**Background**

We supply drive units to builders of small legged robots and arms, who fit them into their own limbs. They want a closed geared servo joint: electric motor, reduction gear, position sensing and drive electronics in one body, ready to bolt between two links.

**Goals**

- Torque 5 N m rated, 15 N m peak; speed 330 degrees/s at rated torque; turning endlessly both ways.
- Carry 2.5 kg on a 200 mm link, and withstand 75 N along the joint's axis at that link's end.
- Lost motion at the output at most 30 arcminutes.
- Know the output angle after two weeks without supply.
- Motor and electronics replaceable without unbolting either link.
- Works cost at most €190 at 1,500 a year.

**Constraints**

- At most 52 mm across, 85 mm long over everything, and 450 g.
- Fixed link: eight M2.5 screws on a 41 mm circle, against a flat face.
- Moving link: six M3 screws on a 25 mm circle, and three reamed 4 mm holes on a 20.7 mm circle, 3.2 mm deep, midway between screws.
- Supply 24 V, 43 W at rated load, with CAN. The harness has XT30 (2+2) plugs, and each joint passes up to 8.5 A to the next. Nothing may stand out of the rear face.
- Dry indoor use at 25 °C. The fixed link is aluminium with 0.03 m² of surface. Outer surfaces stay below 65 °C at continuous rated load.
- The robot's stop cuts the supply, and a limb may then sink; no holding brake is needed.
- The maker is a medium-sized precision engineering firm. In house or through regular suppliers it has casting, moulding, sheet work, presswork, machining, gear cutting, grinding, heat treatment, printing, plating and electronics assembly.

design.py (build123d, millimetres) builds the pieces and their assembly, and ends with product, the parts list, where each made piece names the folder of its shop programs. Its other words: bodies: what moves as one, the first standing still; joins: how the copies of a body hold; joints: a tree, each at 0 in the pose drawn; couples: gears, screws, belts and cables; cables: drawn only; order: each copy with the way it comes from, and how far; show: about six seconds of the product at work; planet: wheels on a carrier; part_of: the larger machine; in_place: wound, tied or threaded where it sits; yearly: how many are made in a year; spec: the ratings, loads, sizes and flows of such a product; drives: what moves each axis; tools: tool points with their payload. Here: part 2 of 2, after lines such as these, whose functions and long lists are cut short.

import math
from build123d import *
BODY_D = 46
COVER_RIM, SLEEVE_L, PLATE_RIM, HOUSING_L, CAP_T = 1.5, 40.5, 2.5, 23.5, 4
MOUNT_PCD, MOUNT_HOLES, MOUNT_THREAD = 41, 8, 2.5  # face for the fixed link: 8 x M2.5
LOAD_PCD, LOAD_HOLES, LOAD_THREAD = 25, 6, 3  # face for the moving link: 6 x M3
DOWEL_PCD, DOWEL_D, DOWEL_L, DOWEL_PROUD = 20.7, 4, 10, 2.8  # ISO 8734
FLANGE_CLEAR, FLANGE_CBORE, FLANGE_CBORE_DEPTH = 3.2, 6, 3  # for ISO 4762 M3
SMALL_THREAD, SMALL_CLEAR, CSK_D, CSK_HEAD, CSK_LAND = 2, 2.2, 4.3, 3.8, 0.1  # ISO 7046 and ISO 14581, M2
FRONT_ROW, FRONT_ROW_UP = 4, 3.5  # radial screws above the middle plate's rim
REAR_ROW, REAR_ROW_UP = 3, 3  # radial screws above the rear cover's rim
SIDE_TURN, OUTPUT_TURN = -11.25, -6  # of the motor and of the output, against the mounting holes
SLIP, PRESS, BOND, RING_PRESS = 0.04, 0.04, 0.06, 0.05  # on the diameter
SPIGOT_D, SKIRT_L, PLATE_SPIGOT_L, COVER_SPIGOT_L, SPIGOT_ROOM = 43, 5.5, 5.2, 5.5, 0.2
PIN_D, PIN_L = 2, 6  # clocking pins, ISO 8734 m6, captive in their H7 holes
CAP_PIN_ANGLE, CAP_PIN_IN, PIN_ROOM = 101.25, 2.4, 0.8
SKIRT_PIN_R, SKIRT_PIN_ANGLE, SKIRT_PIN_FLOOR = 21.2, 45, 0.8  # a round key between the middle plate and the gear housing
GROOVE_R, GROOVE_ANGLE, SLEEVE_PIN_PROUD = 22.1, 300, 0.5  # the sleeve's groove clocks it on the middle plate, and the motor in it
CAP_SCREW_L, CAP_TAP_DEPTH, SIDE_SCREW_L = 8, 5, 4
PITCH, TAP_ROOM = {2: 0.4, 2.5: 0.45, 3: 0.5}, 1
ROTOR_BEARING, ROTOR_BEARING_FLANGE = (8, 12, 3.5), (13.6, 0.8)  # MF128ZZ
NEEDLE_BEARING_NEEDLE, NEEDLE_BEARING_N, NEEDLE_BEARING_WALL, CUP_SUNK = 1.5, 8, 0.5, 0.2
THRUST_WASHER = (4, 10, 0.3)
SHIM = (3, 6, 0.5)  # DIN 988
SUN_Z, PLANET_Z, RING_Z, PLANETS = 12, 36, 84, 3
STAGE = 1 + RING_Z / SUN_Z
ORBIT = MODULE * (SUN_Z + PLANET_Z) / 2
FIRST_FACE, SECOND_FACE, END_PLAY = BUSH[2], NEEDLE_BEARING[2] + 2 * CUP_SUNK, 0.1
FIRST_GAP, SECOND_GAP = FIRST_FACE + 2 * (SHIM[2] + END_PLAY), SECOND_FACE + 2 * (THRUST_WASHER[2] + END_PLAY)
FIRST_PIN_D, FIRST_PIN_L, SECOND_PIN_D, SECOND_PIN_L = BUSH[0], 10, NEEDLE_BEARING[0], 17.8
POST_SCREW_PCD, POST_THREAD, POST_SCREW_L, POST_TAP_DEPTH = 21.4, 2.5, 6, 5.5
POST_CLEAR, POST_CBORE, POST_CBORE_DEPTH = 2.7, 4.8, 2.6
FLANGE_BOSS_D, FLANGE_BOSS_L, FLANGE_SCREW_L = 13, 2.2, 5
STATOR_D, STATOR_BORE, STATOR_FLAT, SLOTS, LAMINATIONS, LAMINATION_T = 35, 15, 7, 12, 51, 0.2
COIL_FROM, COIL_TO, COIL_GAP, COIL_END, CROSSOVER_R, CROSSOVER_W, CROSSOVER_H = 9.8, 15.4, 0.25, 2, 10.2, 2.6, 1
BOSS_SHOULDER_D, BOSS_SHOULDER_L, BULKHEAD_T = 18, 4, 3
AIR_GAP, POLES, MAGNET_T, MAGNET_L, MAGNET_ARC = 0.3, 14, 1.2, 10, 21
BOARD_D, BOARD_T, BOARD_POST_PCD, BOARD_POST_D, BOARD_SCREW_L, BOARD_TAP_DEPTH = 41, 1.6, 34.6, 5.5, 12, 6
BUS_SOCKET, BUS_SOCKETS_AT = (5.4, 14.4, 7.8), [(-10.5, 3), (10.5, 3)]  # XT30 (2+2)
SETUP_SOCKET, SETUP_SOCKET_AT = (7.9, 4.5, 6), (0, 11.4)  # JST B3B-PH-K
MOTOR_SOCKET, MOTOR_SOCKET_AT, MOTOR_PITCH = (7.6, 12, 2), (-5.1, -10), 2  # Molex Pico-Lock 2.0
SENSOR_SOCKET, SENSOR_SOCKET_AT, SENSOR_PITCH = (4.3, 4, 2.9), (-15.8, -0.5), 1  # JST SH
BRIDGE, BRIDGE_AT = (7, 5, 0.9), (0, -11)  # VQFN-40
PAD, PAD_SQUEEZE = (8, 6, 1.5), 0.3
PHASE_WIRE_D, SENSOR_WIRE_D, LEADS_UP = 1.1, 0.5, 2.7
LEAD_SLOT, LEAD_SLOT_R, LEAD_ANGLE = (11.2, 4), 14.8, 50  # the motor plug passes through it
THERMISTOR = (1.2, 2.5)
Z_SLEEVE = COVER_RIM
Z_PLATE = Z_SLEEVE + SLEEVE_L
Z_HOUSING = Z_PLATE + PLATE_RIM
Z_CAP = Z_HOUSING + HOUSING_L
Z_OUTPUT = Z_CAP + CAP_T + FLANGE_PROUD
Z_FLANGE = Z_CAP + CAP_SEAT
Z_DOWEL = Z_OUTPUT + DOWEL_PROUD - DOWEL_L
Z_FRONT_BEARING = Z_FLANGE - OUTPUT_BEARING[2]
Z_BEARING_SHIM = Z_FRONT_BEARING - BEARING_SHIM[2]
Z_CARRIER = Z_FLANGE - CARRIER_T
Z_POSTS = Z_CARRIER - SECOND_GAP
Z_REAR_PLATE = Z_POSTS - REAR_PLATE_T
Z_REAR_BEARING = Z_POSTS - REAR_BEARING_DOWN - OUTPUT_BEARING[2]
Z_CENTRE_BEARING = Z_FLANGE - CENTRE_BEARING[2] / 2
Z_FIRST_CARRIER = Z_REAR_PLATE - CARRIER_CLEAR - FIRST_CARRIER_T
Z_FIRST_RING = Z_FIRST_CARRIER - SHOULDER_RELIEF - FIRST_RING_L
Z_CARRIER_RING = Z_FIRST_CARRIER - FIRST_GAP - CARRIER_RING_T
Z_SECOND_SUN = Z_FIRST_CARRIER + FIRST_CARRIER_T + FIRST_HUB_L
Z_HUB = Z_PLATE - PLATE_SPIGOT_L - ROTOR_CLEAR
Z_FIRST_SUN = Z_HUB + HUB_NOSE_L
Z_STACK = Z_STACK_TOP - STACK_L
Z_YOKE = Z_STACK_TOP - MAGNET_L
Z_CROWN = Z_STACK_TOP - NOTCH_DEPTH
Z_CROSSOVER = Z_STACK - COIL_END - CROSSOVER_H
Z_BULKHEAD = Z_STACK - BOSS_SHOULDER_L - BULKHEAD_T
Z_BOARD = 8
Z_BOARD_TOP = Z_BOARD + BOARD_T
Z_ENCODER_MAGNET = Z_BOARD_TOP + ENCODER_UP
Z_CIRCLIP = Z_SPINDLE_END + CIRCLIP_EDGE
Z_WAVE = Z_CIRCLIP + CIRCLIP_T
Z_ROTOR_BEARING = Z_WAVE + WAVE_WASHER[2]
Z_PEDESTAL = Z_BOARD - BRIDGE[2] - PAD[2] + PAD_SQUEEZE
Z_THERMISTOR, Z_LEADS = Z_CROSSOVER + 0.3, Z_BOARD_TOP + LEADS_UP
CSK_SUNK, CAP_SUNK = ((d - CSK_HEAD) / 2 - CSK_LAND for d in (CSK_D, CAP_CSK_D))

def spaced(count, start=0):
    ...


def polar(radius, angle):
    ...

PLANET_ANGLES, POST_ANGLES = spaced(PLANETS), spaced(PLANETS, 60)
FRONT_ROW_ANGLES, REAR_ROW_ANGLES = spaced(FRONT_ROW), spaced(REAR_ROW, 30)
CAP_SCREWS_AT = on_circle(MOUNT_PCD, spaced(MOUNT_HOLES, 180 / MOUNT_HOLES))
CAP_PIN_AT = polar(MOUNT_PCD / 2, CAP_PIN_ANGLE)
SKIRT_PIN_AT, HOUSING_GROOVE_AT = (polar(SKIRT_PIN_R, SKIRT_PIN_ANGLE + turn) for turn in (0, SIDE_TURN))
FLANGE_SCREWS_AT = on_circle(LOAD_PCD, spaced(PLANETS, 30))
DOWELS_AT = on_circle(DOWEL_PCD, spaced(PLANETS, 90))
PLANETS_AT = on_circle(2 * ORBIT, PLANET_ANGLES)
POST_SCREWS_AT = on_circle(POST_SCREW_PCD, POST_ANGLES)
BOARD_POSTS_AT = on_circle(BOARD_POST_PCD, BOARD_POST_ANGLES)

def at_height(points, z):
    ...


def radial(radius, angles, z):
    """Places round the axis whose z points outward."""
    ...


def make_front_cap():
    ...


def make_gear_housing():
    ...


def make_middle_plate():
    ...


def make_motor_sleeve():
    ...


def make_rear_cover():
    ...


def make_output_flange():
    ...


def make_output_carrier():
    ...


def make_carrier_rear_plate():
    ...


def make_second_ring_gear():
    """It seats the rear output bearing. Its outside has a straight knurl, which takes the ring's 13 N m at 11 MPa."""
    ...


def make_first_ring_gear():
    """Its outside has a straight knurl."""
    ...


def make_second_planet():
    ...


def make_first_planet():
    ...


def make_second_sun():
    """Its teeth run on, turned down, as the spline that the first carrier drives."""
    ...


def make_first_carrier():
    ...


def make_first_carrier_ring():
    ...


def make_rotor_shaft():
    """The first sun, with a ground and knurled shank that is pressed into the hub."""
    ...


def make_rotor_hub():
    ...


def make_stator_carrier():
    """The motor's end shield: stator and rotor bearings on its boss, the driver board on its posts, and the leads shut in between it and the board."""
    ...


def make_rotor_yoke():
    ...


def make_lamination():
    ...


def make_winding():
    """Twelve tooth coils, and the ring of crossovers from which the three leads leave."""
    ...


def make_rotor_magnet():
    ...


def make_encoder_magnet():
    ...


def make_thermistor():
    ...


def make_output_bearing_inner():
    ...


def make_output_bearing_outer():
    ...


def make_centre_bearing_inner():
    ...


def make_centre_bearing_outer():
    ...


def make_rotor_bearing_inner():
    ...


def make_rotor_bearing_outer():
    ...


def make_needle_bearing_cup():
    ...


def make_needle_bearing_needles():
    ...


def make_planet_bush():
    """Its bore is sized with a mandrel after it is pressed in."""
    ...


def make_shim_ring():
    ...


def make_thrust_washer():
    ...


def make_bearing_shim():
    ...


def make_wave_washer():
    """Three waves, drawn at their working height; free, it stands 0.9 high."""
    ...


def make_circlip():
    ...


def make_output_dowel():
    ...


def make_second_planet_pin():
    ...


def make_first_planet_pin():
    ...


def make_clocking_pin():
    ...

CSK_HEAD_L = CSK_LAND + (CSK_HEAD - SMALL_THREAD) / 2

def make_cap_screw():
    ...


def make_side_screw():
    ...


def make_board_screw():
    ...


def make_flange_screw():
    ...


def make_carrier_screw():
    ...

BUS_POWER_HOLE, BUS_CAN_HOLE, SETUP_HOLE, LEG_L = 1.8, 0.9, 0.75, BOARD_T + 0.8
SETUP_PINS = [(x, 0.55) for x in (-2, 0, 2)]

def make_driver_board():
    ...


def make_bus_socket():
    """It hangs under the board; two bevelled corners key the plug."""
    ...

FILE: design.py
def make_setup_socket():
    width, length, height = SETUP_SOCKET
    with BuildPart() as socket:
        Box(width, length, height, align=(Align.CENTER, Align.CENTER, Align.MAX))
        with BuildSketch(Plane.XY.offset(-1.5)):
            Rectangle(width - 1, length - 1)
            Rectangle(3, length, align=(Align.CENTER, Align.MIN))
        extrude(amount=-height, mode=Mode.SUBTRACT)
        with Locations(*at_height(SETUP_PINS, LEG_L)):
            Cylinder(0.28, LEG_L + height - 1, align=(Align.CENTER, Align.CENTER, Align.MAX))
    return socket.part


SOCKET_WALL, SOCKET_BACK, PLUG_PROUD = 0.3, 2, 1.3


def flat_socket(size):
    """A low socket whose mouth looks along +x; a rib off the middle keys the plug."""
    depth, width, height = size
    with BuildPart() as socket:
        Box(depth, width, height, align=(Align.CENTER, Align.CENTER, Align.MIN))
        with Locations((SOCKET_BACK, 0, height / 2)):
            Box(depth, width - 4 * SOCKET_WALL, height - 2 * SOCKET_WALL, mode=Mode.SUBTRACT)
        with Locations((0, width / 2 - 2 * SOCKET_WALL, SOCKET_WALL)):
            Box(depth, SOCKET_WALL, SOCKET_WALL, align=(Align.CENTER, Align.MAX, Align.MIN))
    return socket.part


def flat_plug(size):
    depth, width, height = size
    with BuildPart() as plug:
        with Locations((SOCKET_BACK - depth / 2, 0, height / 2)):
            Box(depth - SOCKET_BACK + PLUG_PROUD, width - 4 * SOCKET_WALL, height - 2 * SOCKET_WALL + PRESS, align=(Align.MIN, Align.CENTER, Align.CENTER))
        with Locations((0, width / 2 - 2 * SOCKET_WALL, SOCKET_WALL)):
            Box(2 * depth, SOCKET_WALL, 2 * SOCKET_WALL, align=(Align.CENTER, Align.MAX, Align.CENTER), mode=Mode.SUBTRACT)
    return plug.part


def make_motor_socket():
    return flat_socket(MOTOR_SOCKET)


def make_motor_plug():
    return flat_plug(MOTOR_SOCKET)


def make_thermistor_socket():
    return flat_socket(SENSOR_SOCKET)


def make_thermistor_plug():
    return flat_plug(SENSOR_SOCKET)


def make_bridge_chip():
    with BuildPart() as chip:
        Box(*BRIDGE, align=(Align.CENTER, Align.CENTER, Align.MAX))
    return chip.part


def make_thermal_pad():
    with BuildPart() as pad:
        with BuildSketch():
            RectangleRounded(*PAD[:2], 1)
        extrude(amount=PAD[2])
    return pad.part


# ---------------------------------------------------------------- where the gears stand
def sun_turn(ring, carrier):
    """The sun's angle that meshes when ring and carrier stand at these angles."""
    return ring + STAGE * (carrier - ring) + 180 / SUN_Z


def planet_places(ring, carrier, z):
    return [Pos(*polar(ORBIT, carrier + a), z) * Rot(0, 0, ring + (carrier + a - ring) * (1 - RING_Z / PLANET_Z)) for a in PLANET_ANGLES]


FIRST_CARRIER_TURN = sun_turn(0, OUTPUT_TURN)
ROTOR_TURN = sun_turn(0, FIRST_CARRIER_TURN)
SECOND_PLANETS = planet_places(0, OUTPUT_TURN, Z_POSTS + THRUST_WASHER[2] + END_PLAY)
FIRST_PLANETS = planet_places(0, FIRST_CARRIER_TURN, Z_FIRST_CARRIER - SHIM[2] - END_PLAY - FIRST_FACE)
THERMISTOR_R = CROSSOVER_R + CROSSOVER_W + THERMISTOR[1] / 2


def place(turn, z, at=(0, 0)):
    return Rot(0, 0, turn) * Pos(*at, z)


if __name__ == "__main__":
    flip, side = Rot(180, 0, 0), Rot(0, 0, SIDE_TURN)
    lamination, magnet, shim, washer, clocking_pin = make_lamination(), make_rotor_magnet(), make_shim_ring(), make_thrust_washer(), make_clocking_pin()
    cap_screw, side_screw, flange_screw, carrier_screw, board_screw = make_cap_screw(), make_side_screw(), make_flange_screw(), make_carrier_screw(), make_board_screw()
    first_planet, second_planet, bush, cup, needles = make_first_planet(), make_second_planet(), make_planet_bush(), make_needle_bearing_cup(), make_needle_bearing_needles()
    dowel, first_pin, second_pin, bus_socket = make_output_dowel(), make_first_planet_pin(), make_second_planet_pin(), make_bus_socket()
    output_inner, output_outer, rotor_inner, rotor_outer = make_output_bearing_inner(), make_output_bearing_outer(), make_rotor_bearing_inner(), make_rotor_bearing_outer()
    rotor_bearings = [Pos(0, 0, Z_CROWN - ROTOR_BEARING[2]), Pos(0, 0, Z_ROTOR_BEARING + ROTOR_BEARING[2]) * flip]
    groove_pins = [side * radial(SPIGOT_D / 2 + SLEEVE_PIN_PROUD - PIN_L, [GROOVE_ANGLE], z)[0] for z in (Z_PLATE - PLATE_SPIGOT_L / 2, Z_BULKHEAD + BULKHEAD_T / 2)]
    motor_port = place(SIDE_TURN, Z_BOARD_TOP, MOTOR_SOCKET_AT)
    sensor_port = place(SIDE_TURN, Z_BOARD_TOP, SENSOR_SOCKET_AT) * Rot(0, 0, 90)
    assembly = Compound(children=[
        place(SIDE_TURN, 0) * make_rear_cover(),  # Rear cover-1
        place(SIDE_TURN, Z_SLEEVE) * make_motor_sleeve(),  # Motor sleeve-1
        place(SIDE_TURN, Z_PLATE) * make_middle_plate(),  # Middle plate-1
        place(0, Z_HOUSING) * make_gear_housing(),  # Gear housing-1
        place(0, Z_CAP) * make_front_cap(),  # Front cap-1
        *[place(0, Z_CAP + CAP_T - CAP_SUNK, at) * cap_screw for at in CAP_SCREWS_AT],  # Cap screw
        *[side * spot * Rot(0, 0, 35) * side_screw for spot in radial(BODY_D / 2 - CSK_SUNK, FRONT_ROW_ANGLES, Z_HOUSING + FRONT_ROW_UP)],  # Side screw
        *[side * spot * Rot(0, 0, 10) * side_screw for spot in radial(BODY_D / 2 - CSK_SUNK, REAR_ROW_ANGLES, Z_SLEEVE + REAR_ROW_UP)],  # Side screw
        place(0, Z_CAP + CAP_PIN_IN - PIN_L, CAP_PIN_AT) * clocking_pin,  # Clocking pin-1
        place(SIDE_TURN, Z_PLATE + SKIRT_PIN_FLOOR, SKIRT_PIN_AT) * clocking_pin,  # Clocking pin-2
        *[spot * clocking_pin for spot in groove_pins],  # Clocking pin
        place(OUTPUT_TURN, Z_FLANGE) * make_output_flange(),  # Output flange-1
        *[place(OUTPUT_TURN, Z_DOWEL, at) * dowel for at in DOWELS_AT],  # Output dowel
        *[place(OUTPUT_TURN, Z_OUTPUT - FLANGE_CBORE_DEPTH, at) * flange_screw for at in FLANGE_SCREWS_AT],  # Flange screw
        *[place(0, z) * output_outer for z in (Z_FRONT_BEARING, Z_REAR_BEARING)],  # Output bearing outer ring
        *[place(0, z) * output_inner for z in (Z_FRONT_BEARING, Z_REAR_BEARING)],  # Output bearing inner ring
        place(0, Z_BEARING_SHIM) * make_bearing_shim(),  # Bearing shim-1
        place(OUTPUT_TURN, Z_CARRIER) * make_output_carrier(),  # Output carrier-1
        place(OUTPUT_TURN, Z_REAR_PLATE) * make_carrier_rear_plate(),  # Carrier rear plate-1
        *[place(OUTPUT_TURN, Z_REAR_PLATE + POST_CBORE_DEPTH, at) * flip * carrier_screw for at in POST_SCREWS_AT],  # Carrier screw
        *[place(OUTPUT_TURN, Z_FLANGE - END_PLAY - SECOND_PIN_L, at) * second_pin for at in PLANETS_AT],  # Second planet pin
        *[spot * second_planet for spot in SECOND_PLANETS],  # Second planet
        *[spot * Pos(0, 0, CUP_SUNK) * cup for spot in SECOND_PLANETS],  # Needle cup
        *[spot * Pos(0, 0, CUP_SUNK) * needles for spot in SECOND_PLANETS],  # Needle cage
        *[place(OUTPUT_TURN, z, at) * washer for z in (Z_CARRIER - THRUST_WASHER[2], Z_POSTS) for at in PLANETS_AT],  # Thrust washer
        place(0, Z_REAR_BEARING) * make_second_ring_gear(),  # Second ring gear-1
        place(0, Z_CENTRE_BEARING) * make_centre_bearing_outer(),  # Centre bearing outer ring-1
        place(0, Z_CENTRE_BEARING) * make_centre_bearing_inner(),  # Centre bearing inner ring-1
        place(FIRST_CARRIER_TURN, Z_SECOND_SUN) * make_second_sun(),  # Second sun-1
        place(FIRST_CARRIER_TURN, Z_FIRST_CARRIER) * make_first_carrier(),  # First carrier-1
        place(FIRST_CARRIER_TURN, Z_CARRIER_RING) * make_first_carrier_ring(),  # First carrier ring-1
        *[place(FIRST_CARRIER_TURN, Z_CARRIER_RING + FIRST_PIN_L, at) * flip * first_pin for at in PLANETS_AT],  # First planet pin
        *[spot * first_planet for spot in FIRST_PLANETS],  # First planet
        *[spot * bush for spot in FIRST_PLANETS],  # Planet bush
        *[place(FIRST_CARRIER_TURN, z, at) * shim for z in (Z_FIRST_CARRIER - SHIM[2], Z_FIRST_CARRIER - FIRST_GAP) for at in PLANETS_AT],  # Shim ring
        place(0, Z_FIRST_RING) * make_first_ring_gear(),  # First ring gear-1
        place(SIDE_TURN, Z_BOARD_TOP) * make_stator_carrier(),  # Stator carrier-1
        place(ROTOR_TURN, Z_FIRST_SUN) * make_rotor_shaft(),  # Rotor shaft-1
        *[spot * rotor_outer for spot in rotor_bearings],  # Rotor bearing outer ring
        *[spot * rotor_inner for spot in rotor_bearings],  # Rotor bearing inner ring
        place(ROTOR_TURN, Z_WAVE) * make_wave_washer(),  # Wave washer-1
        place(ROTOR_TURN, Z_CIRCLIP) * make_circlip(),  # Circlip-1
        place(ROTOR_TURN, Z_HUB) * make_rotor_hub(),  # Rotor hub-1
        place(ROTOR_TURN, Z_YOKE) * make_rotor_yoke(),  # Rotor yoke-1
        *[place(ROTOR_TURN + a, Z_YOKE) * magnet for a in spaced(POLES, -MAGNET_ARC / 2)],  # Rotor magnet
        place(0, Z_ENCODER_MAGNET) * make_encoder_magnet(),  # Encoder magnet-1
        *[place(SIDE_TURN, Z_STACK + k * LAMINATION_T) * lamination for k in range(LAMINATIONS)],  # Lamination
        place(SIDE_TURN, Z_STACK) * make_winding(),  # Winding-1
        place(SIDE_TURN + LEAD_ANGLE, Z_THERMISTOR, (THERMISTOR_R, 0)) * make_thermistor(),  # Thermistor-1
        place(SIDE_TURN, Z_BOARD) * make_driver_board(),  # Driver board-1
        *[place(SIDE_TURN, CSK_SUNK, at) * flip * board_screw for at in BOARD_POSTS_AT],  # Board screw
        *[place(SIDE_TURN, Z_BOARD, at) * bus_socket for at in BUS_SOCKETS_AT],  # Bus socket
        place(SIDE_TURN, Z_BOARD, SETUP_SOCKET_AT) * make_setup_socket(),  # Set-up socket-1
        motor_port * make_motor_socket(),  # Motor socket-1
        motor_port * make_motor_plug(),  # Motor plug-1
        sensor_port * make_thermistor_socket(),  # Thermistor socket-1
        sensor_port * make_thermistor_plug(),  # Thermistor plug-1
        place(SIDE_TURN, Z_BOARD, BRIDGE_AT) * make_bridge_chip(),  # Bridge chip-1
        place(SIDE_TURN, Z_PEDESTAL, BRIDGE_AT) * make_thermal_pad(),  # Thermal pad-1
    ])


# ---------------------------------------------------------------- product
def copies(name, last, first=1):
    return [f"{name}-{k}" for k in range(first, last + 1)]


def made(folder, material, finish):
    return {"folder": folder, "material": material, "finish": finish}


def bought(name, material, finish, grams, **more):
    return {"bought": name, "material": material, "finish": finish, "grams": grams, **more}


def countersunk(kind, length, grams):
    thread = {"male": True, "d": SMALL_THREAD, "pitch": PITCH[SMALL_THREAD], "from": [0, 0, -CSK_HEAD_L], "to": [0, 0, -length]}
    return bought(f"countersunk {kind} M2x{length}", "stainless steel A2", "stainless steel", grams, threads=[thread])


def bearing(piece, name, outer_grams, inner_grams, finish="ground steel"):
    return {f"{piece} outer ring": bought(name, "bearing steel", finish, outer_grams), f"{piece} inner ring": bought(name, "bearing steel", "ground steel", inner_grams)}


def dowel_pin(d, length):
    return bought(f"hardened dowel pin {d} m6 x {length}, steel, ISO 8734", "hardened steel, 60 HRC", "ground steel", round(0.00616 * d * d * length, 2))


def lead(d, finish, start, r, lane, way, until, plug):
    """A lead: down through the stator carrier's slot at radius r, round its lane (way 1 is anticlockwise) up to the angle until, and into its plug."""
    bend, spot = 3 * d + 0.1, lambda point, angle: Vector(point).rotate(Axis.Z, angle)
    points = [(spot(at, LEAD_ANGLE), spot(heading, LEAD_ANGLE)) for at, heading in [*start, ((r, 0, Z_LEADS + bend), (0, 0, -1)), ((r, way * bend, Z_LEADS), (0, way, 0))]]
    first = LEAD_ANGLE + way * 38
    points += [(spot((lane, 0, Z_LEADS), angle), spot((0, way, 0), angle)) for angle in (first, (first + until) / 2, until)]
    return {"d": d, "finish": finish, "through": [["body", *([round(c, 3) for c in spot(v, SIDE_TURN)] for v in point)] for point in [*points, plug]]}


def phase_lead(k, finish):
    r = CROSSOVER_R + CROSSOVER_W / 2 + k * (PHASE_WIRE_D + 0.05)
    plug = (MOTOR_SOCKET_AT[0] + MOTOR_SOCKET[0] / 2 + PLUG_PROUD, MOTOR_SOCKET_AT[1] - (k + 0.5) * MOTOR_PITCH, Z_BOARD_TOP + MOTOR_SOCKET[2] / 2)
    return lead(PHASE_WIRE_D, finish, [((r, 0, Z_CROSSOVER), (0, 0, -1))], r, r + 0.8, -1, -40, (plug, (-1, 0, 0)))


def thermistor_lead(k):
    end, apart, bend = THERMISTOR_R + THERMISTOR[1] / 2, k * (SENSOR_WIRE_D + 0.1) / 2, 2
    start = [((end, 0, Z_THERMISTOR + apart), (1, 0, 0)), ((end + bend + apart, 0, Z_THERMISTOR - bend), (0, 0, -1))]
    plug = (SENSOR_SOCKET_AT[0] - k * SENSOR_PITCH / 2, SENSOR_SOCKET_AT[1] + SENSOR_SOCKET[0] / 2 + PLUG_PROUD, Z_BOARD_TOP + SENSOR_SOCKET[2] / 2)
    return lead(SENSOR_WIRE_D, "white plastic", start, end + bend + apart, (BOARD_POST_PCD - BOARD_POST_D) / 2 - 1 + apart, 1, 135, (plug, (0, -1, 0)))


ALUMINIUM, GEAR_STEEL, CARRIER_STEEL = "aluminium 6061-T6", "case-hardening steel 16MnCr5", "alloy steel 42CrMo4"
BLACK = "#17181b anodised aluminium"
UP, DOWN = [0, 0, 1], [0, 0, -1]
RATED_NM, PEAK_NM, SPEED, PAYLOAD_KG, LINK_L = 5, 15, 330, 2.5, 200


def put(names, way=None, travel=30):
    return {"put": [names] if isinstance(names, str) else names, **({"from": way, "travel": travel} if way else {})}


def rings(piece, k=1):
    return [f"{piece} outer ring-{k}", f"{piece} inner ring-{k}"]


def outward(angle):
    return [*polar(1, angle), 0]


product = {
    "name": "Geared joint actuator 3510, 64:1",
    "yearly": 1500,
    "part_of": "legged robot",
    "pieces": {
        "Front cap": made("front_cap", ALUMINIUM, BLACK),
        "Gear housing": made("gear_housing", ALUMINIUM, BLACK),
        "Middle plate": made("middle_plate", ALUMINIUM, "aluminium"),
        "Motor sleeve": made("motor_sleeve", ALUMINIUM, BLACK),
        "Rear cover": made("rear_cover", ALUMINIUM, "aluminium"),
        "Output flange": made("output_flange", ALUMINIUM, "aluminium"),
        "Output carrier": made("output_carrier", CARRIER_STEEL, "steel"),
        "Carrier rear plate": made("carrier_rear_plate", CARRIER_STEEL, "steel"),
        # The rings are cut in steel that is sold hardened and tempered, so no quench warps their teeth; their flanks bear 530 MPa at peak
        "Second ring gear": made("second_ring_gear", CARRIER_STEEL, "steel"),
        "Second planet": made("second_planet", GEAR_STEEL, "steel"),
        "Second sun": made("second_sun", GEAR_STEEL, "steel"),
        "First carrier": made("first_carrier", CARRIER_STEEL, "steel"),
        "First carrier ring": made("first_carrier_ring", "mild steel S235", "steel"),
        "First ring gear": made("first_ring_gear", CARRIER_STEEL, "steel"),
        "First planet": made("first_planet", GEAR_STEEL, "steel"),
        "Stator carrier": made("stator_carrier", ALUMINIUM, "aluminium"),
        "Rotor shaft": made("rotor_shaft", GEAR_STEEL, "steel"),
        "Rotor hub": made("rotor_hub", ALUMINIUM, "aluminium"),
        "Rotor yoke": made("rotor_yoke", "mild steel S235", "zinc steel"),
        "Lamination": made("lamination", "electrical steel NO20", "steel"),
        "Driver board": made("driver_board", "FR4", "green"),
        # The wire is bought, and the maker winds and varnishes it on the stack; the teeth's epoxy coat isn't drawn
        "Winding": bought("motor winding, enamelled copper wire 0.5, 12 coils of 28 turns in star, 24 V 2.1 A", "copper", "copper", 20),
        "Thermistor": bought("NTC thermistor 10k, glass bead", "glass", "black plastic", 0.02),
        "Rotor magnet": bought("arc magnet N42SH, R17.8 x 1.2 x 10", "neodymium", "nickel", 0.59),
        "Encoder magnet": bought("diametral magnet N35SH, 6 x 2.5", "neodymium", "nickel", 0.53),
        # Each ball bearing is one bought unit, with its balls and seals drawn on the outer ring
        **bearing("Output bearing", "ball bearing 6706-2RS C3, 30 x 37 x 4", 4.8, 2.6),
        **bearing("Centre bearing", "ball bearing 623-2RS, 3 x 10 x 4", 1.3, 0.3, "blackened steel"),
        **bearing("Rotor bearing", "flanged ball bearing MF128ZZ, 8 x 12 x 3.5", 0.75, 0.4),
        "Needle cup": bought("drawn cup needle bearing HK0408, 4 x 8 x 8", "case-hardened sheet steel", "bright steel", 0.88),
        "Needle cage": bought("drawn cup needle bearing HK0408, 4 x 8 x 8", "bearing steel 100Cr6 needles in a steel cage", "bright steel", 0.72),
        "Thrust washer": bought("hardened shim washer 4 x 10 x 0.3", "spring steel", "bright steel", 0.15),
        "Planet bush": bought("sintered bronze bush 3 x 6 x 4", "sintered bronze SINT-A50, oil-soaked", "bronze", 0.56),
        "Shim ring": bought("shim ring 3 x 6 x 0.5, steel, DIN 988", "steel strip, cold rolled", "steel", 0.083),
        "Bearing shim": bought("precision shim ring 35 x 37 x 0.2", "stainless steel 304", "stainless steel", 0.17),
        "Wave washer": bought("wave spring washer 8 x 10 x 0.15, for 8 mm shaft, 11 N", "spring steel", "bright steel", 0.03, flexible=True),
        "Circlip": bought("shaft circlip DIN 471 8 x 0.8, groove 7.6 x 0.9", "spring steel", "blackened spring steel", 0.25, flexible=True),
        "Output dowel": dowel_pin(DOWEL_D, DOWEL_L),
        "Second planet pin": bought(f"hardened needle roller pin {SECOND_PIN_D} x {SECOND_PIN_L}, DIN 5402", "hardened steel, 60 HRC", "ground steel", 1.75),
        "First planet pin": dowel_pin(FIRST_PIN_D, FIRST_PIN_L),
        "Clocking pin": dowel_pin(PIN_D, PIN_L),
        # All screws are set with medium threadlocker, which isn't listed among the joins
        "Cap screw": countersunk("hexalobular T6 screw ISO 14581", CAP_SCREW_L, 0.22),
        "Side screw": countersunk("cross-recess screw ISO 7046", SIDE_SCREW_L, 0.12),
        "Flange screw": {"bought": f"ISO4762 M3x{FLANGE_SCREW_L}", "finish": "stainless steel"},
        "Carrier screw": {"bought": f"ISO4762 M2.5x{POST_SCREW_L}"},
        "Board screw": countersunk("cross-recess screw ISO 7046", BOARD_SCREW_L, 0.28),
        "Bus socket": bought("board socket XT30 (2+2), power and CAN, 15 A", "PA6", "yellow plastic", 1.2),
        "Set-up socket": bought("board socket JST B3B-PH-K, 3 pins", "PA6", "white plastic", 0.2),
        "Motor socket": bought("board socket Molex Pico-Lock 2.0, 4 pins, 6.5 A", "PA6", "black plastic", 0.3),
        "Motor plug": bought("crimp plug Molex Pico-Lock 2.0, 4 pins, 6.5 A", "PA6", "black plastic", 0.2),
        "Thermistor socket": bought("board socket JST SM02B-SRSS-TB, 2 pins", "PA6", "white plastic", 0.06),
        "Thermistor plug": bought("crimp plug JST SHR-02V, 2 pins", "PA6", "white plastic", 0.03),
        "Bridge chip": bought("three-phase bridge chip DRV8316, 35 V 8 A, 0.8 W", "epoxy", "black plastic", 0.1),
        "Thermal pad": bought("self-adhesive thermal pad 8 x 6 x 1.5, 3 W/mK", "silicone", "grey rubber", 0.2),
    },
    # Needle cages roll slower than their planets, and the planets' washers float; each is listed with a neighbour
    "bodies": {
        "body": ["Rear cover-1"],
        "output": ["Output flange-1", "Output carrier-1", "Carrier rear plate-1", "Centre bearing outer ring-1", *copies("Output bearing inner ring", 2),
                   *copies("Output dowel", 3), *copies("Flange screw", 3), *copies("Carrier screw", 3), *copies("Second planet pin", 3), *copies("Thrust washer", 6)],
        "first carrier": ["First carrier-1", "First carrier ring-1", "Second sun-1", "Centre bearing inner ring-1", *copies("First planet pin", 3), *copies("Shim ring", 6)],
        "rotor": ["Rotor shaft-1", "Rotor hub-1", "Rotor yoke-1", "Wave washer-1", "Circlip-1", "Encoder magnet-1", *copies("Rotor bearing inner ring", 2), *copies("Rotor magnet", POLES)],
        **{f"second planet {k}": [f"Second planet-{k}", f"Needle cup-{k}", f"Needle cage-{k}"] for k in (1, 2, 3)},
        **{f"first planet {k}": [f"First planet-{k}", f"Planet bush-{k}"] for k in (1, 2, 3)},
    },
    "joins": [
        ["Motor sleeve-1", "Middle plate-1", "glue"],  # retaining compound, here and on the rotor's hub; for service the whole motor draws out at the rear
        ["First ring gear-1", "Middle plate-1", "press"],  # knurled, as is the second
        ["Second ring gear-1", "Gear housing-1", "press"],
        ["Clocking pin-1", "Gear housing-1", "press"],  # m6 in H7, tapped in and captive
        *[[name, "Middle plate-1", "press"] for name in copies("Clocking pin", 3, 2)],
        ["Clocking pin-4", "Stator carrier-1", "press"],
        # Bearing rings take only a light press or a line-to-line fit; shoulders and flanges keep them in place
        ["Output bearing inner ring-1", "Output carrier-1", "press"],
        ["Output bearing inner ring-2", "Carrier rear plate-1", "press"],
        ["Centre bearing outer ring-1", "Output flange-1", "press"],
        ["Second sun-1", "First carrier-1", "press"],
        ["Rotor shaft-1", "Rotor hub-1", "press"],
        ["Rotor hub-1", "Rotor yoke-1", "glue"],
        ["Encoder magnet-1", "Rotor hub-1", "glue"],
        ["Thermistor-1", "Winding-1", "glue"],
        ["Thermal pad-1", "Rear cover-1", "glue"],
        ["Motor plug-1", "Motor socket-1", "press"],  # the plug's own latches hold it
        ["Thermistor plug-1", "Thermistor socket-1", "press"],
        ["Winding-1", f"Lamination-{LAMINATIONS}", "glue"],  # varnished to the whole stack
        *[[name, "Stator carrier-1", "press"] for name in copies("Rotor bearing outer ring", 2)],
        *[[name, "Output flange-1", "press"] for name in copies("Output dowel", 3)],
        *[[name, "Output carrier-1", "press"] for name in copies("Second planet pin", 3)],
        *[[name, plate, "press"] for name in copies("First planet pin", 3) for plate in ("First carrier-1", "First carrier ring-1")],
        *[[f"Planet bush-{k}", f"First planet-{k}", "press"] for k in (1, 2, 3)],
        *[[f"Needle cup-{k}", f"Second planet-{k}", "press"] for k in (1, 2, 3)],
        *[[name, "Rotor yoke-1", "glue"] for name in copies("Rotor magnet", POLES)],
        *[[f"Lamination-{k}", f"Lamination-{k + 1}", "glue"] for k in range(1, LAMINATIONS)],
        ["Lamination-1", "Stator carrier-1", "glue"],  # the stack is bonded along the whole boss
        *[[name, "Driver board-1", "solder"] for name in (*copies("Bus socket", 2), "Set-up socket-1", "Motor socket-1", "Thermistor socket-1", "Bridge chip-1")],
    ],
    "joints": [
        {"name": "output", "type": "hinge", "on": "body", "moves": "output", "at": [0, 0, Z_CARRIER], "axis": UP},
        {"name": "first carrier", "type": "hinge", "on": "body", "moves": "first carrier", "at": [0, 0, Z_FIRST_CARRIER], "axis": UP},
        {"name": "rotor", "type": "hinge", "on": "body", "moves": "rotor", "at": [0, 0, Z_STACK], "axis": UP},
        *[{"name": f"{stage} planet {k}", "type": "hinge", "on": carrier, "moves": f"{stage} planet {k}", "at": list(spot.position), "axis": UP}
          for stage, carrier, spots in (("second", "output", SECOND_PLANETS), ("first", "first carrier", FIRST_PLANETS)) for k, spot in enumerate(spots, 1)],
    ],
    # The gears run in 1.5 g of grease, which isn't drawn
    "couples": [
        *[{"follows": f"second planet {k}", "drive": "output", "ratio": -RING_Z / PLANET_Z, "between": [f"Second planet-{k}", "Second ring gear-1"], "planet": True} for k in (1, 2, 3)],
        {"follows": "first carrier", "drive": "output", "ratio": STAGE, "between": ["Second sun-1", "Second planet-1"], "planet": True},
        *[{"follows": f"first planet {k}", "drive": "first carrier", "ratio": -RING_Z / PLANET_Z, "between": [f"First planet-{k}", "First ring gear-1"], "planet": True} for k in (1, 2, 3)],
        {"follows": "rotor", "drive": "first carrier", "ratio": STAGE, "between": ["Rotor shaft-1", "First planet-1"], "planet": True},
    ],
    # Motor: 0.049 N m an ampere, 168 rpm a volt, 0.32 ohm a phase; through 64:1 at 80% it gives 5 N m at 55 rpm from 22 V.
    "drives": [{"joint": "output", "by": ["Winding-1", "Rotor magnet-1"], "rated": RATED_NM, "peak": PEAK_NM, "speed": SPEED, "brake": False}],
    # The tool point is the middle of the flange's face. The payload is rated on a link of 200, which isn't part of the joint; its moments stand under the loads
    "tools": [{"on": "Output flange-1", "at": [0, 0, Z_OUTPUT], "payload_kg": PAYLOAD_KG}],

    # Rails: 24 V from the robot's fused battery through either bus socket, 1.8 A rated and 5 A peak, and up to 8.5 A passed on to the next joints;
    # 3.3 V, 0.15 A, from the board's step-down converter for controller, angle sensor and CAN transceiver;
    # 3 V, 4 uA, from a rechargeable cell on the board for the turn counter, a month on one charge.
    # Motor: the DRV8316 bridge (8 A) feeds three 24 AWG PTFE leads through the motor plug, 2.1 A rated and 6.3 A peak.
    # Thermistor: two 32 AWG leads through its plug to an analogue input. Encoder: on the board under the rotor's magnet, on SPI.
    # Two magnetic latches count the rotor's turns with or without the 24 V, so the output's angle is known after a stop or a power-up.
    # There is no holding brake or fan. The robot's stop button cuts the 24 V rail ahead of the bus sockets. The controller then lives on what the motor returns
    # as it brakes, 50 W at most and 10 J a stop; from 27 V a chopper puts the rest into 10 ohm on the board. Spikes are clamped at 32.5 V.
    # Heat at rated load is 13.7 W: gears 7.2, copper 2.6, iron 1.8, bearings and eddies 0.9, board 1.2. The rating holds with the cap bolted to an aluminium link
    # of 0.03 m2 (3.4 K/W, beside the shells' 6): at 25 C the shells reach 55 C and the winding stays under 70. In free air the joint sheds 6 W, enough to hold 5 N m
    # or to give 1.5 N m at full speed. The controller lowers the current at 70 C on the board or 100 C in the winding.
    # The stator carrier's rim goes in with heat paste, which isn't drawn
    "cables": [*[phase_lead(k, colour) for k, colour in ((1, "red plastic"), (0, "yellow plastic"), (-1, "blue plastic"))], *[thermistor_lead(k) for k in (-1, 1)]],
    "order": [
        {"group": "stator", "steps": [put("Lamination-1"), *[put(name, UP, 5) for name in copies("Lamination", LAMINATIONS, 2)],
                                      {"put": ["Winding-1"], "in_place": "wound"}, put("Thermistor-1", DOWN, 5)]},
        {"group": "rotor bell", "steps": [put("Rotor hub-1"), put("Rotor shaft-1", UP, 12), put("Rotor yoke-1", DOWN, 25), put(copies("Rotor magnet", POLES), DOWN, 20),
                                          put("Encoder magnet-1", DOWN, 5)]},
        # The plugs are crimped to the stator's leads; they go in in the open, with the board held off on 30 mm of lead, just before it is laid on its posts
        {"group": "board", "steps": [put("Driver board-1"), put(["Bridge chip-1", *copies("Bus socket", 2), "Set-up socket-1"], DOWN, 6), put(["Motor socket-1", "Thermistor socket-1"], UP, 5),
                                     put("Motor plug-1", outward(SIDE_TURN), 6), put("Thermistor plug-1", outward(SIDE_TURN + 90), 3.5)]},
        {"group": "cover", "steps": [put("Rear cover-1"), put("Thermal pad-1", UP, 8)]},
        # The spindle is through its front bearing before the magnets reach the stator. The motor is run and its encoder calibrated before it goes into the sleeve.
        {"group": "motor", "steps": [put("Stator carrier-1"), put("Clocking pin-4", outward(SIDE_TURN + GROOVE_ANGLE), 8), put(rings("Rotor bearing"), UP, 6),
                                     put(rings("Rotor bearing", 2), DOWN, 12), put("@stator", UP, 15), put("@rotor bell", UP, 22), put("Wave washer-1", DOWN, 10),
                                     put("Circlip-1", DOWN, 10), put("@board", DOWN, 10), put("@cover", DOWN, 12), put(copies("Board screw", 3), DOWN, 18)]},
        *[{"group": f"bushed planet {k}", "steps": [put(f"First planet-{k}"), put(f"Planet bush-{k}", UP, 6)]} for k in (1, 2, 3)],
        {"group": "first stage", "steps": [put("First carrier-1"), put("Second sun-1", UP, 10), put(copies("First planet pin", 3), DOWN, 6),
                                           put(copies("Shim ring", 3), DOWN, 10), *[put(f"@bushed planet {k}", DOWN, 10) for k in (1, 2, 3)],
                                           put(copies("Shim ring", 6, 4), DOWN, 6), put("First carrier ring-1", DOWN, 6)]},
        *[{"group": f"needle planet {k}", "steps": [put(f"Second planet-{k}"), put([f"Needle cup-{k}", f"Needle cage-{k}"], UP, 10)]} for k in (1, 2, 3)],
        {"group": "rear plate", "steps": [put("Carrier rear plate-1"), put(rings("Output bearing", 2), UP, 8)]},
        {"group": "second stage", "steps": [put("Output carrier-1"), put(copies("Second planet pin", 3), UP, 20), put(copies("Thrust washer", 3), DOWN, 15),
                                            *[put(f"@needle planet {k}", DOWN, 15) for k in (1, 2, 3)], put(copies("Thrust washer", 6, 4), DOWN, 8),
                                            put("@rear plate", DOWN, 8), put(copies("Carrier screw", 3), DOWN, 12)]},
        {"group": "flange", "steps": [put("Output flange-1"), put(rings("Centre bearing"), DOWN, 8), put(copies("Output dowel", 3), UP, 12)]},
        {"group": "gear case", "steps": [put("Middle plate-1"), put("Clocking pin-3", outward(SIDE_TURN + GROOVE_ANGLE), 8), put("Clocking pin-2", UP, 9),
                                         put("First ring gear-1", UP, 10), put("Motor sleeve-1", DOWN, 8)]},
        put("Gear housing-1"), put("Clocking pin-1", UP, 8), put("Second ring gear-1", DOWN, 22), put("@second stage", DOWN, 26), put("Bearing shim-1", UP, 8),
        put(rings("Output bearing"), UP, 8), put("Front cap-1", UP, 8), put(copies("Cap screw", MOUNT_HOLES), UP, 12), put("@flange", UP, 10), put(copies("Flange screw", 3), UP, 12),
        # One mesh a step, each turned in: the second sun in view, then the first ring and the first sun, each behind a spigot that already guides it
        put("@first stage", DOWN, 28), put("@gear case", DOWN, 12),
        *[put(f"Side screw-{k}", outward(SIDE_TURN + a), 6) for k, a in enumerate(FRONT_ROW_ANGLES, 1)],
        put("@motor", DOWN, 48),
        *[put(f"Side screw-{k}", outward(SIDE_TURN + a), 6) for k, a in enumerate(REAR_ROW_ANGLES, FRONT_ROW + 1)],
    ],
    "show": [{"move": {"output": 120}, "seconds": 1.2}, {"move": {"output": -90}, "seconds": 1.6}, {"move": {"output": 270}, "seconds": 1.8}, {"move": {"output": 0}, "seconds": 1.4}],
    "spec": {
        "grams": 360,
        "size": [BODY_D, BODY_D, Z_OUTPUT + DOWEL_PROUD],
        "volts": 24, "watts": 43,
        "mates": [["Front cap-1", f"PCD {MOUNT_PCD}"], ["Output flange-1", f"PCD {LOAD_PCD}"]],
        # Peak torque, and the same as a tilting moment from the link's end
        "loads": [{"joint": "output", "newton_metres": PEAK_NM}, {"on": "Output flange-1", "newtons": 1000 * PEAK_NM / LINK_L, "way": DOWN, "at": [LINK_L, 0, Z_OUTPUT]}],
    },
}
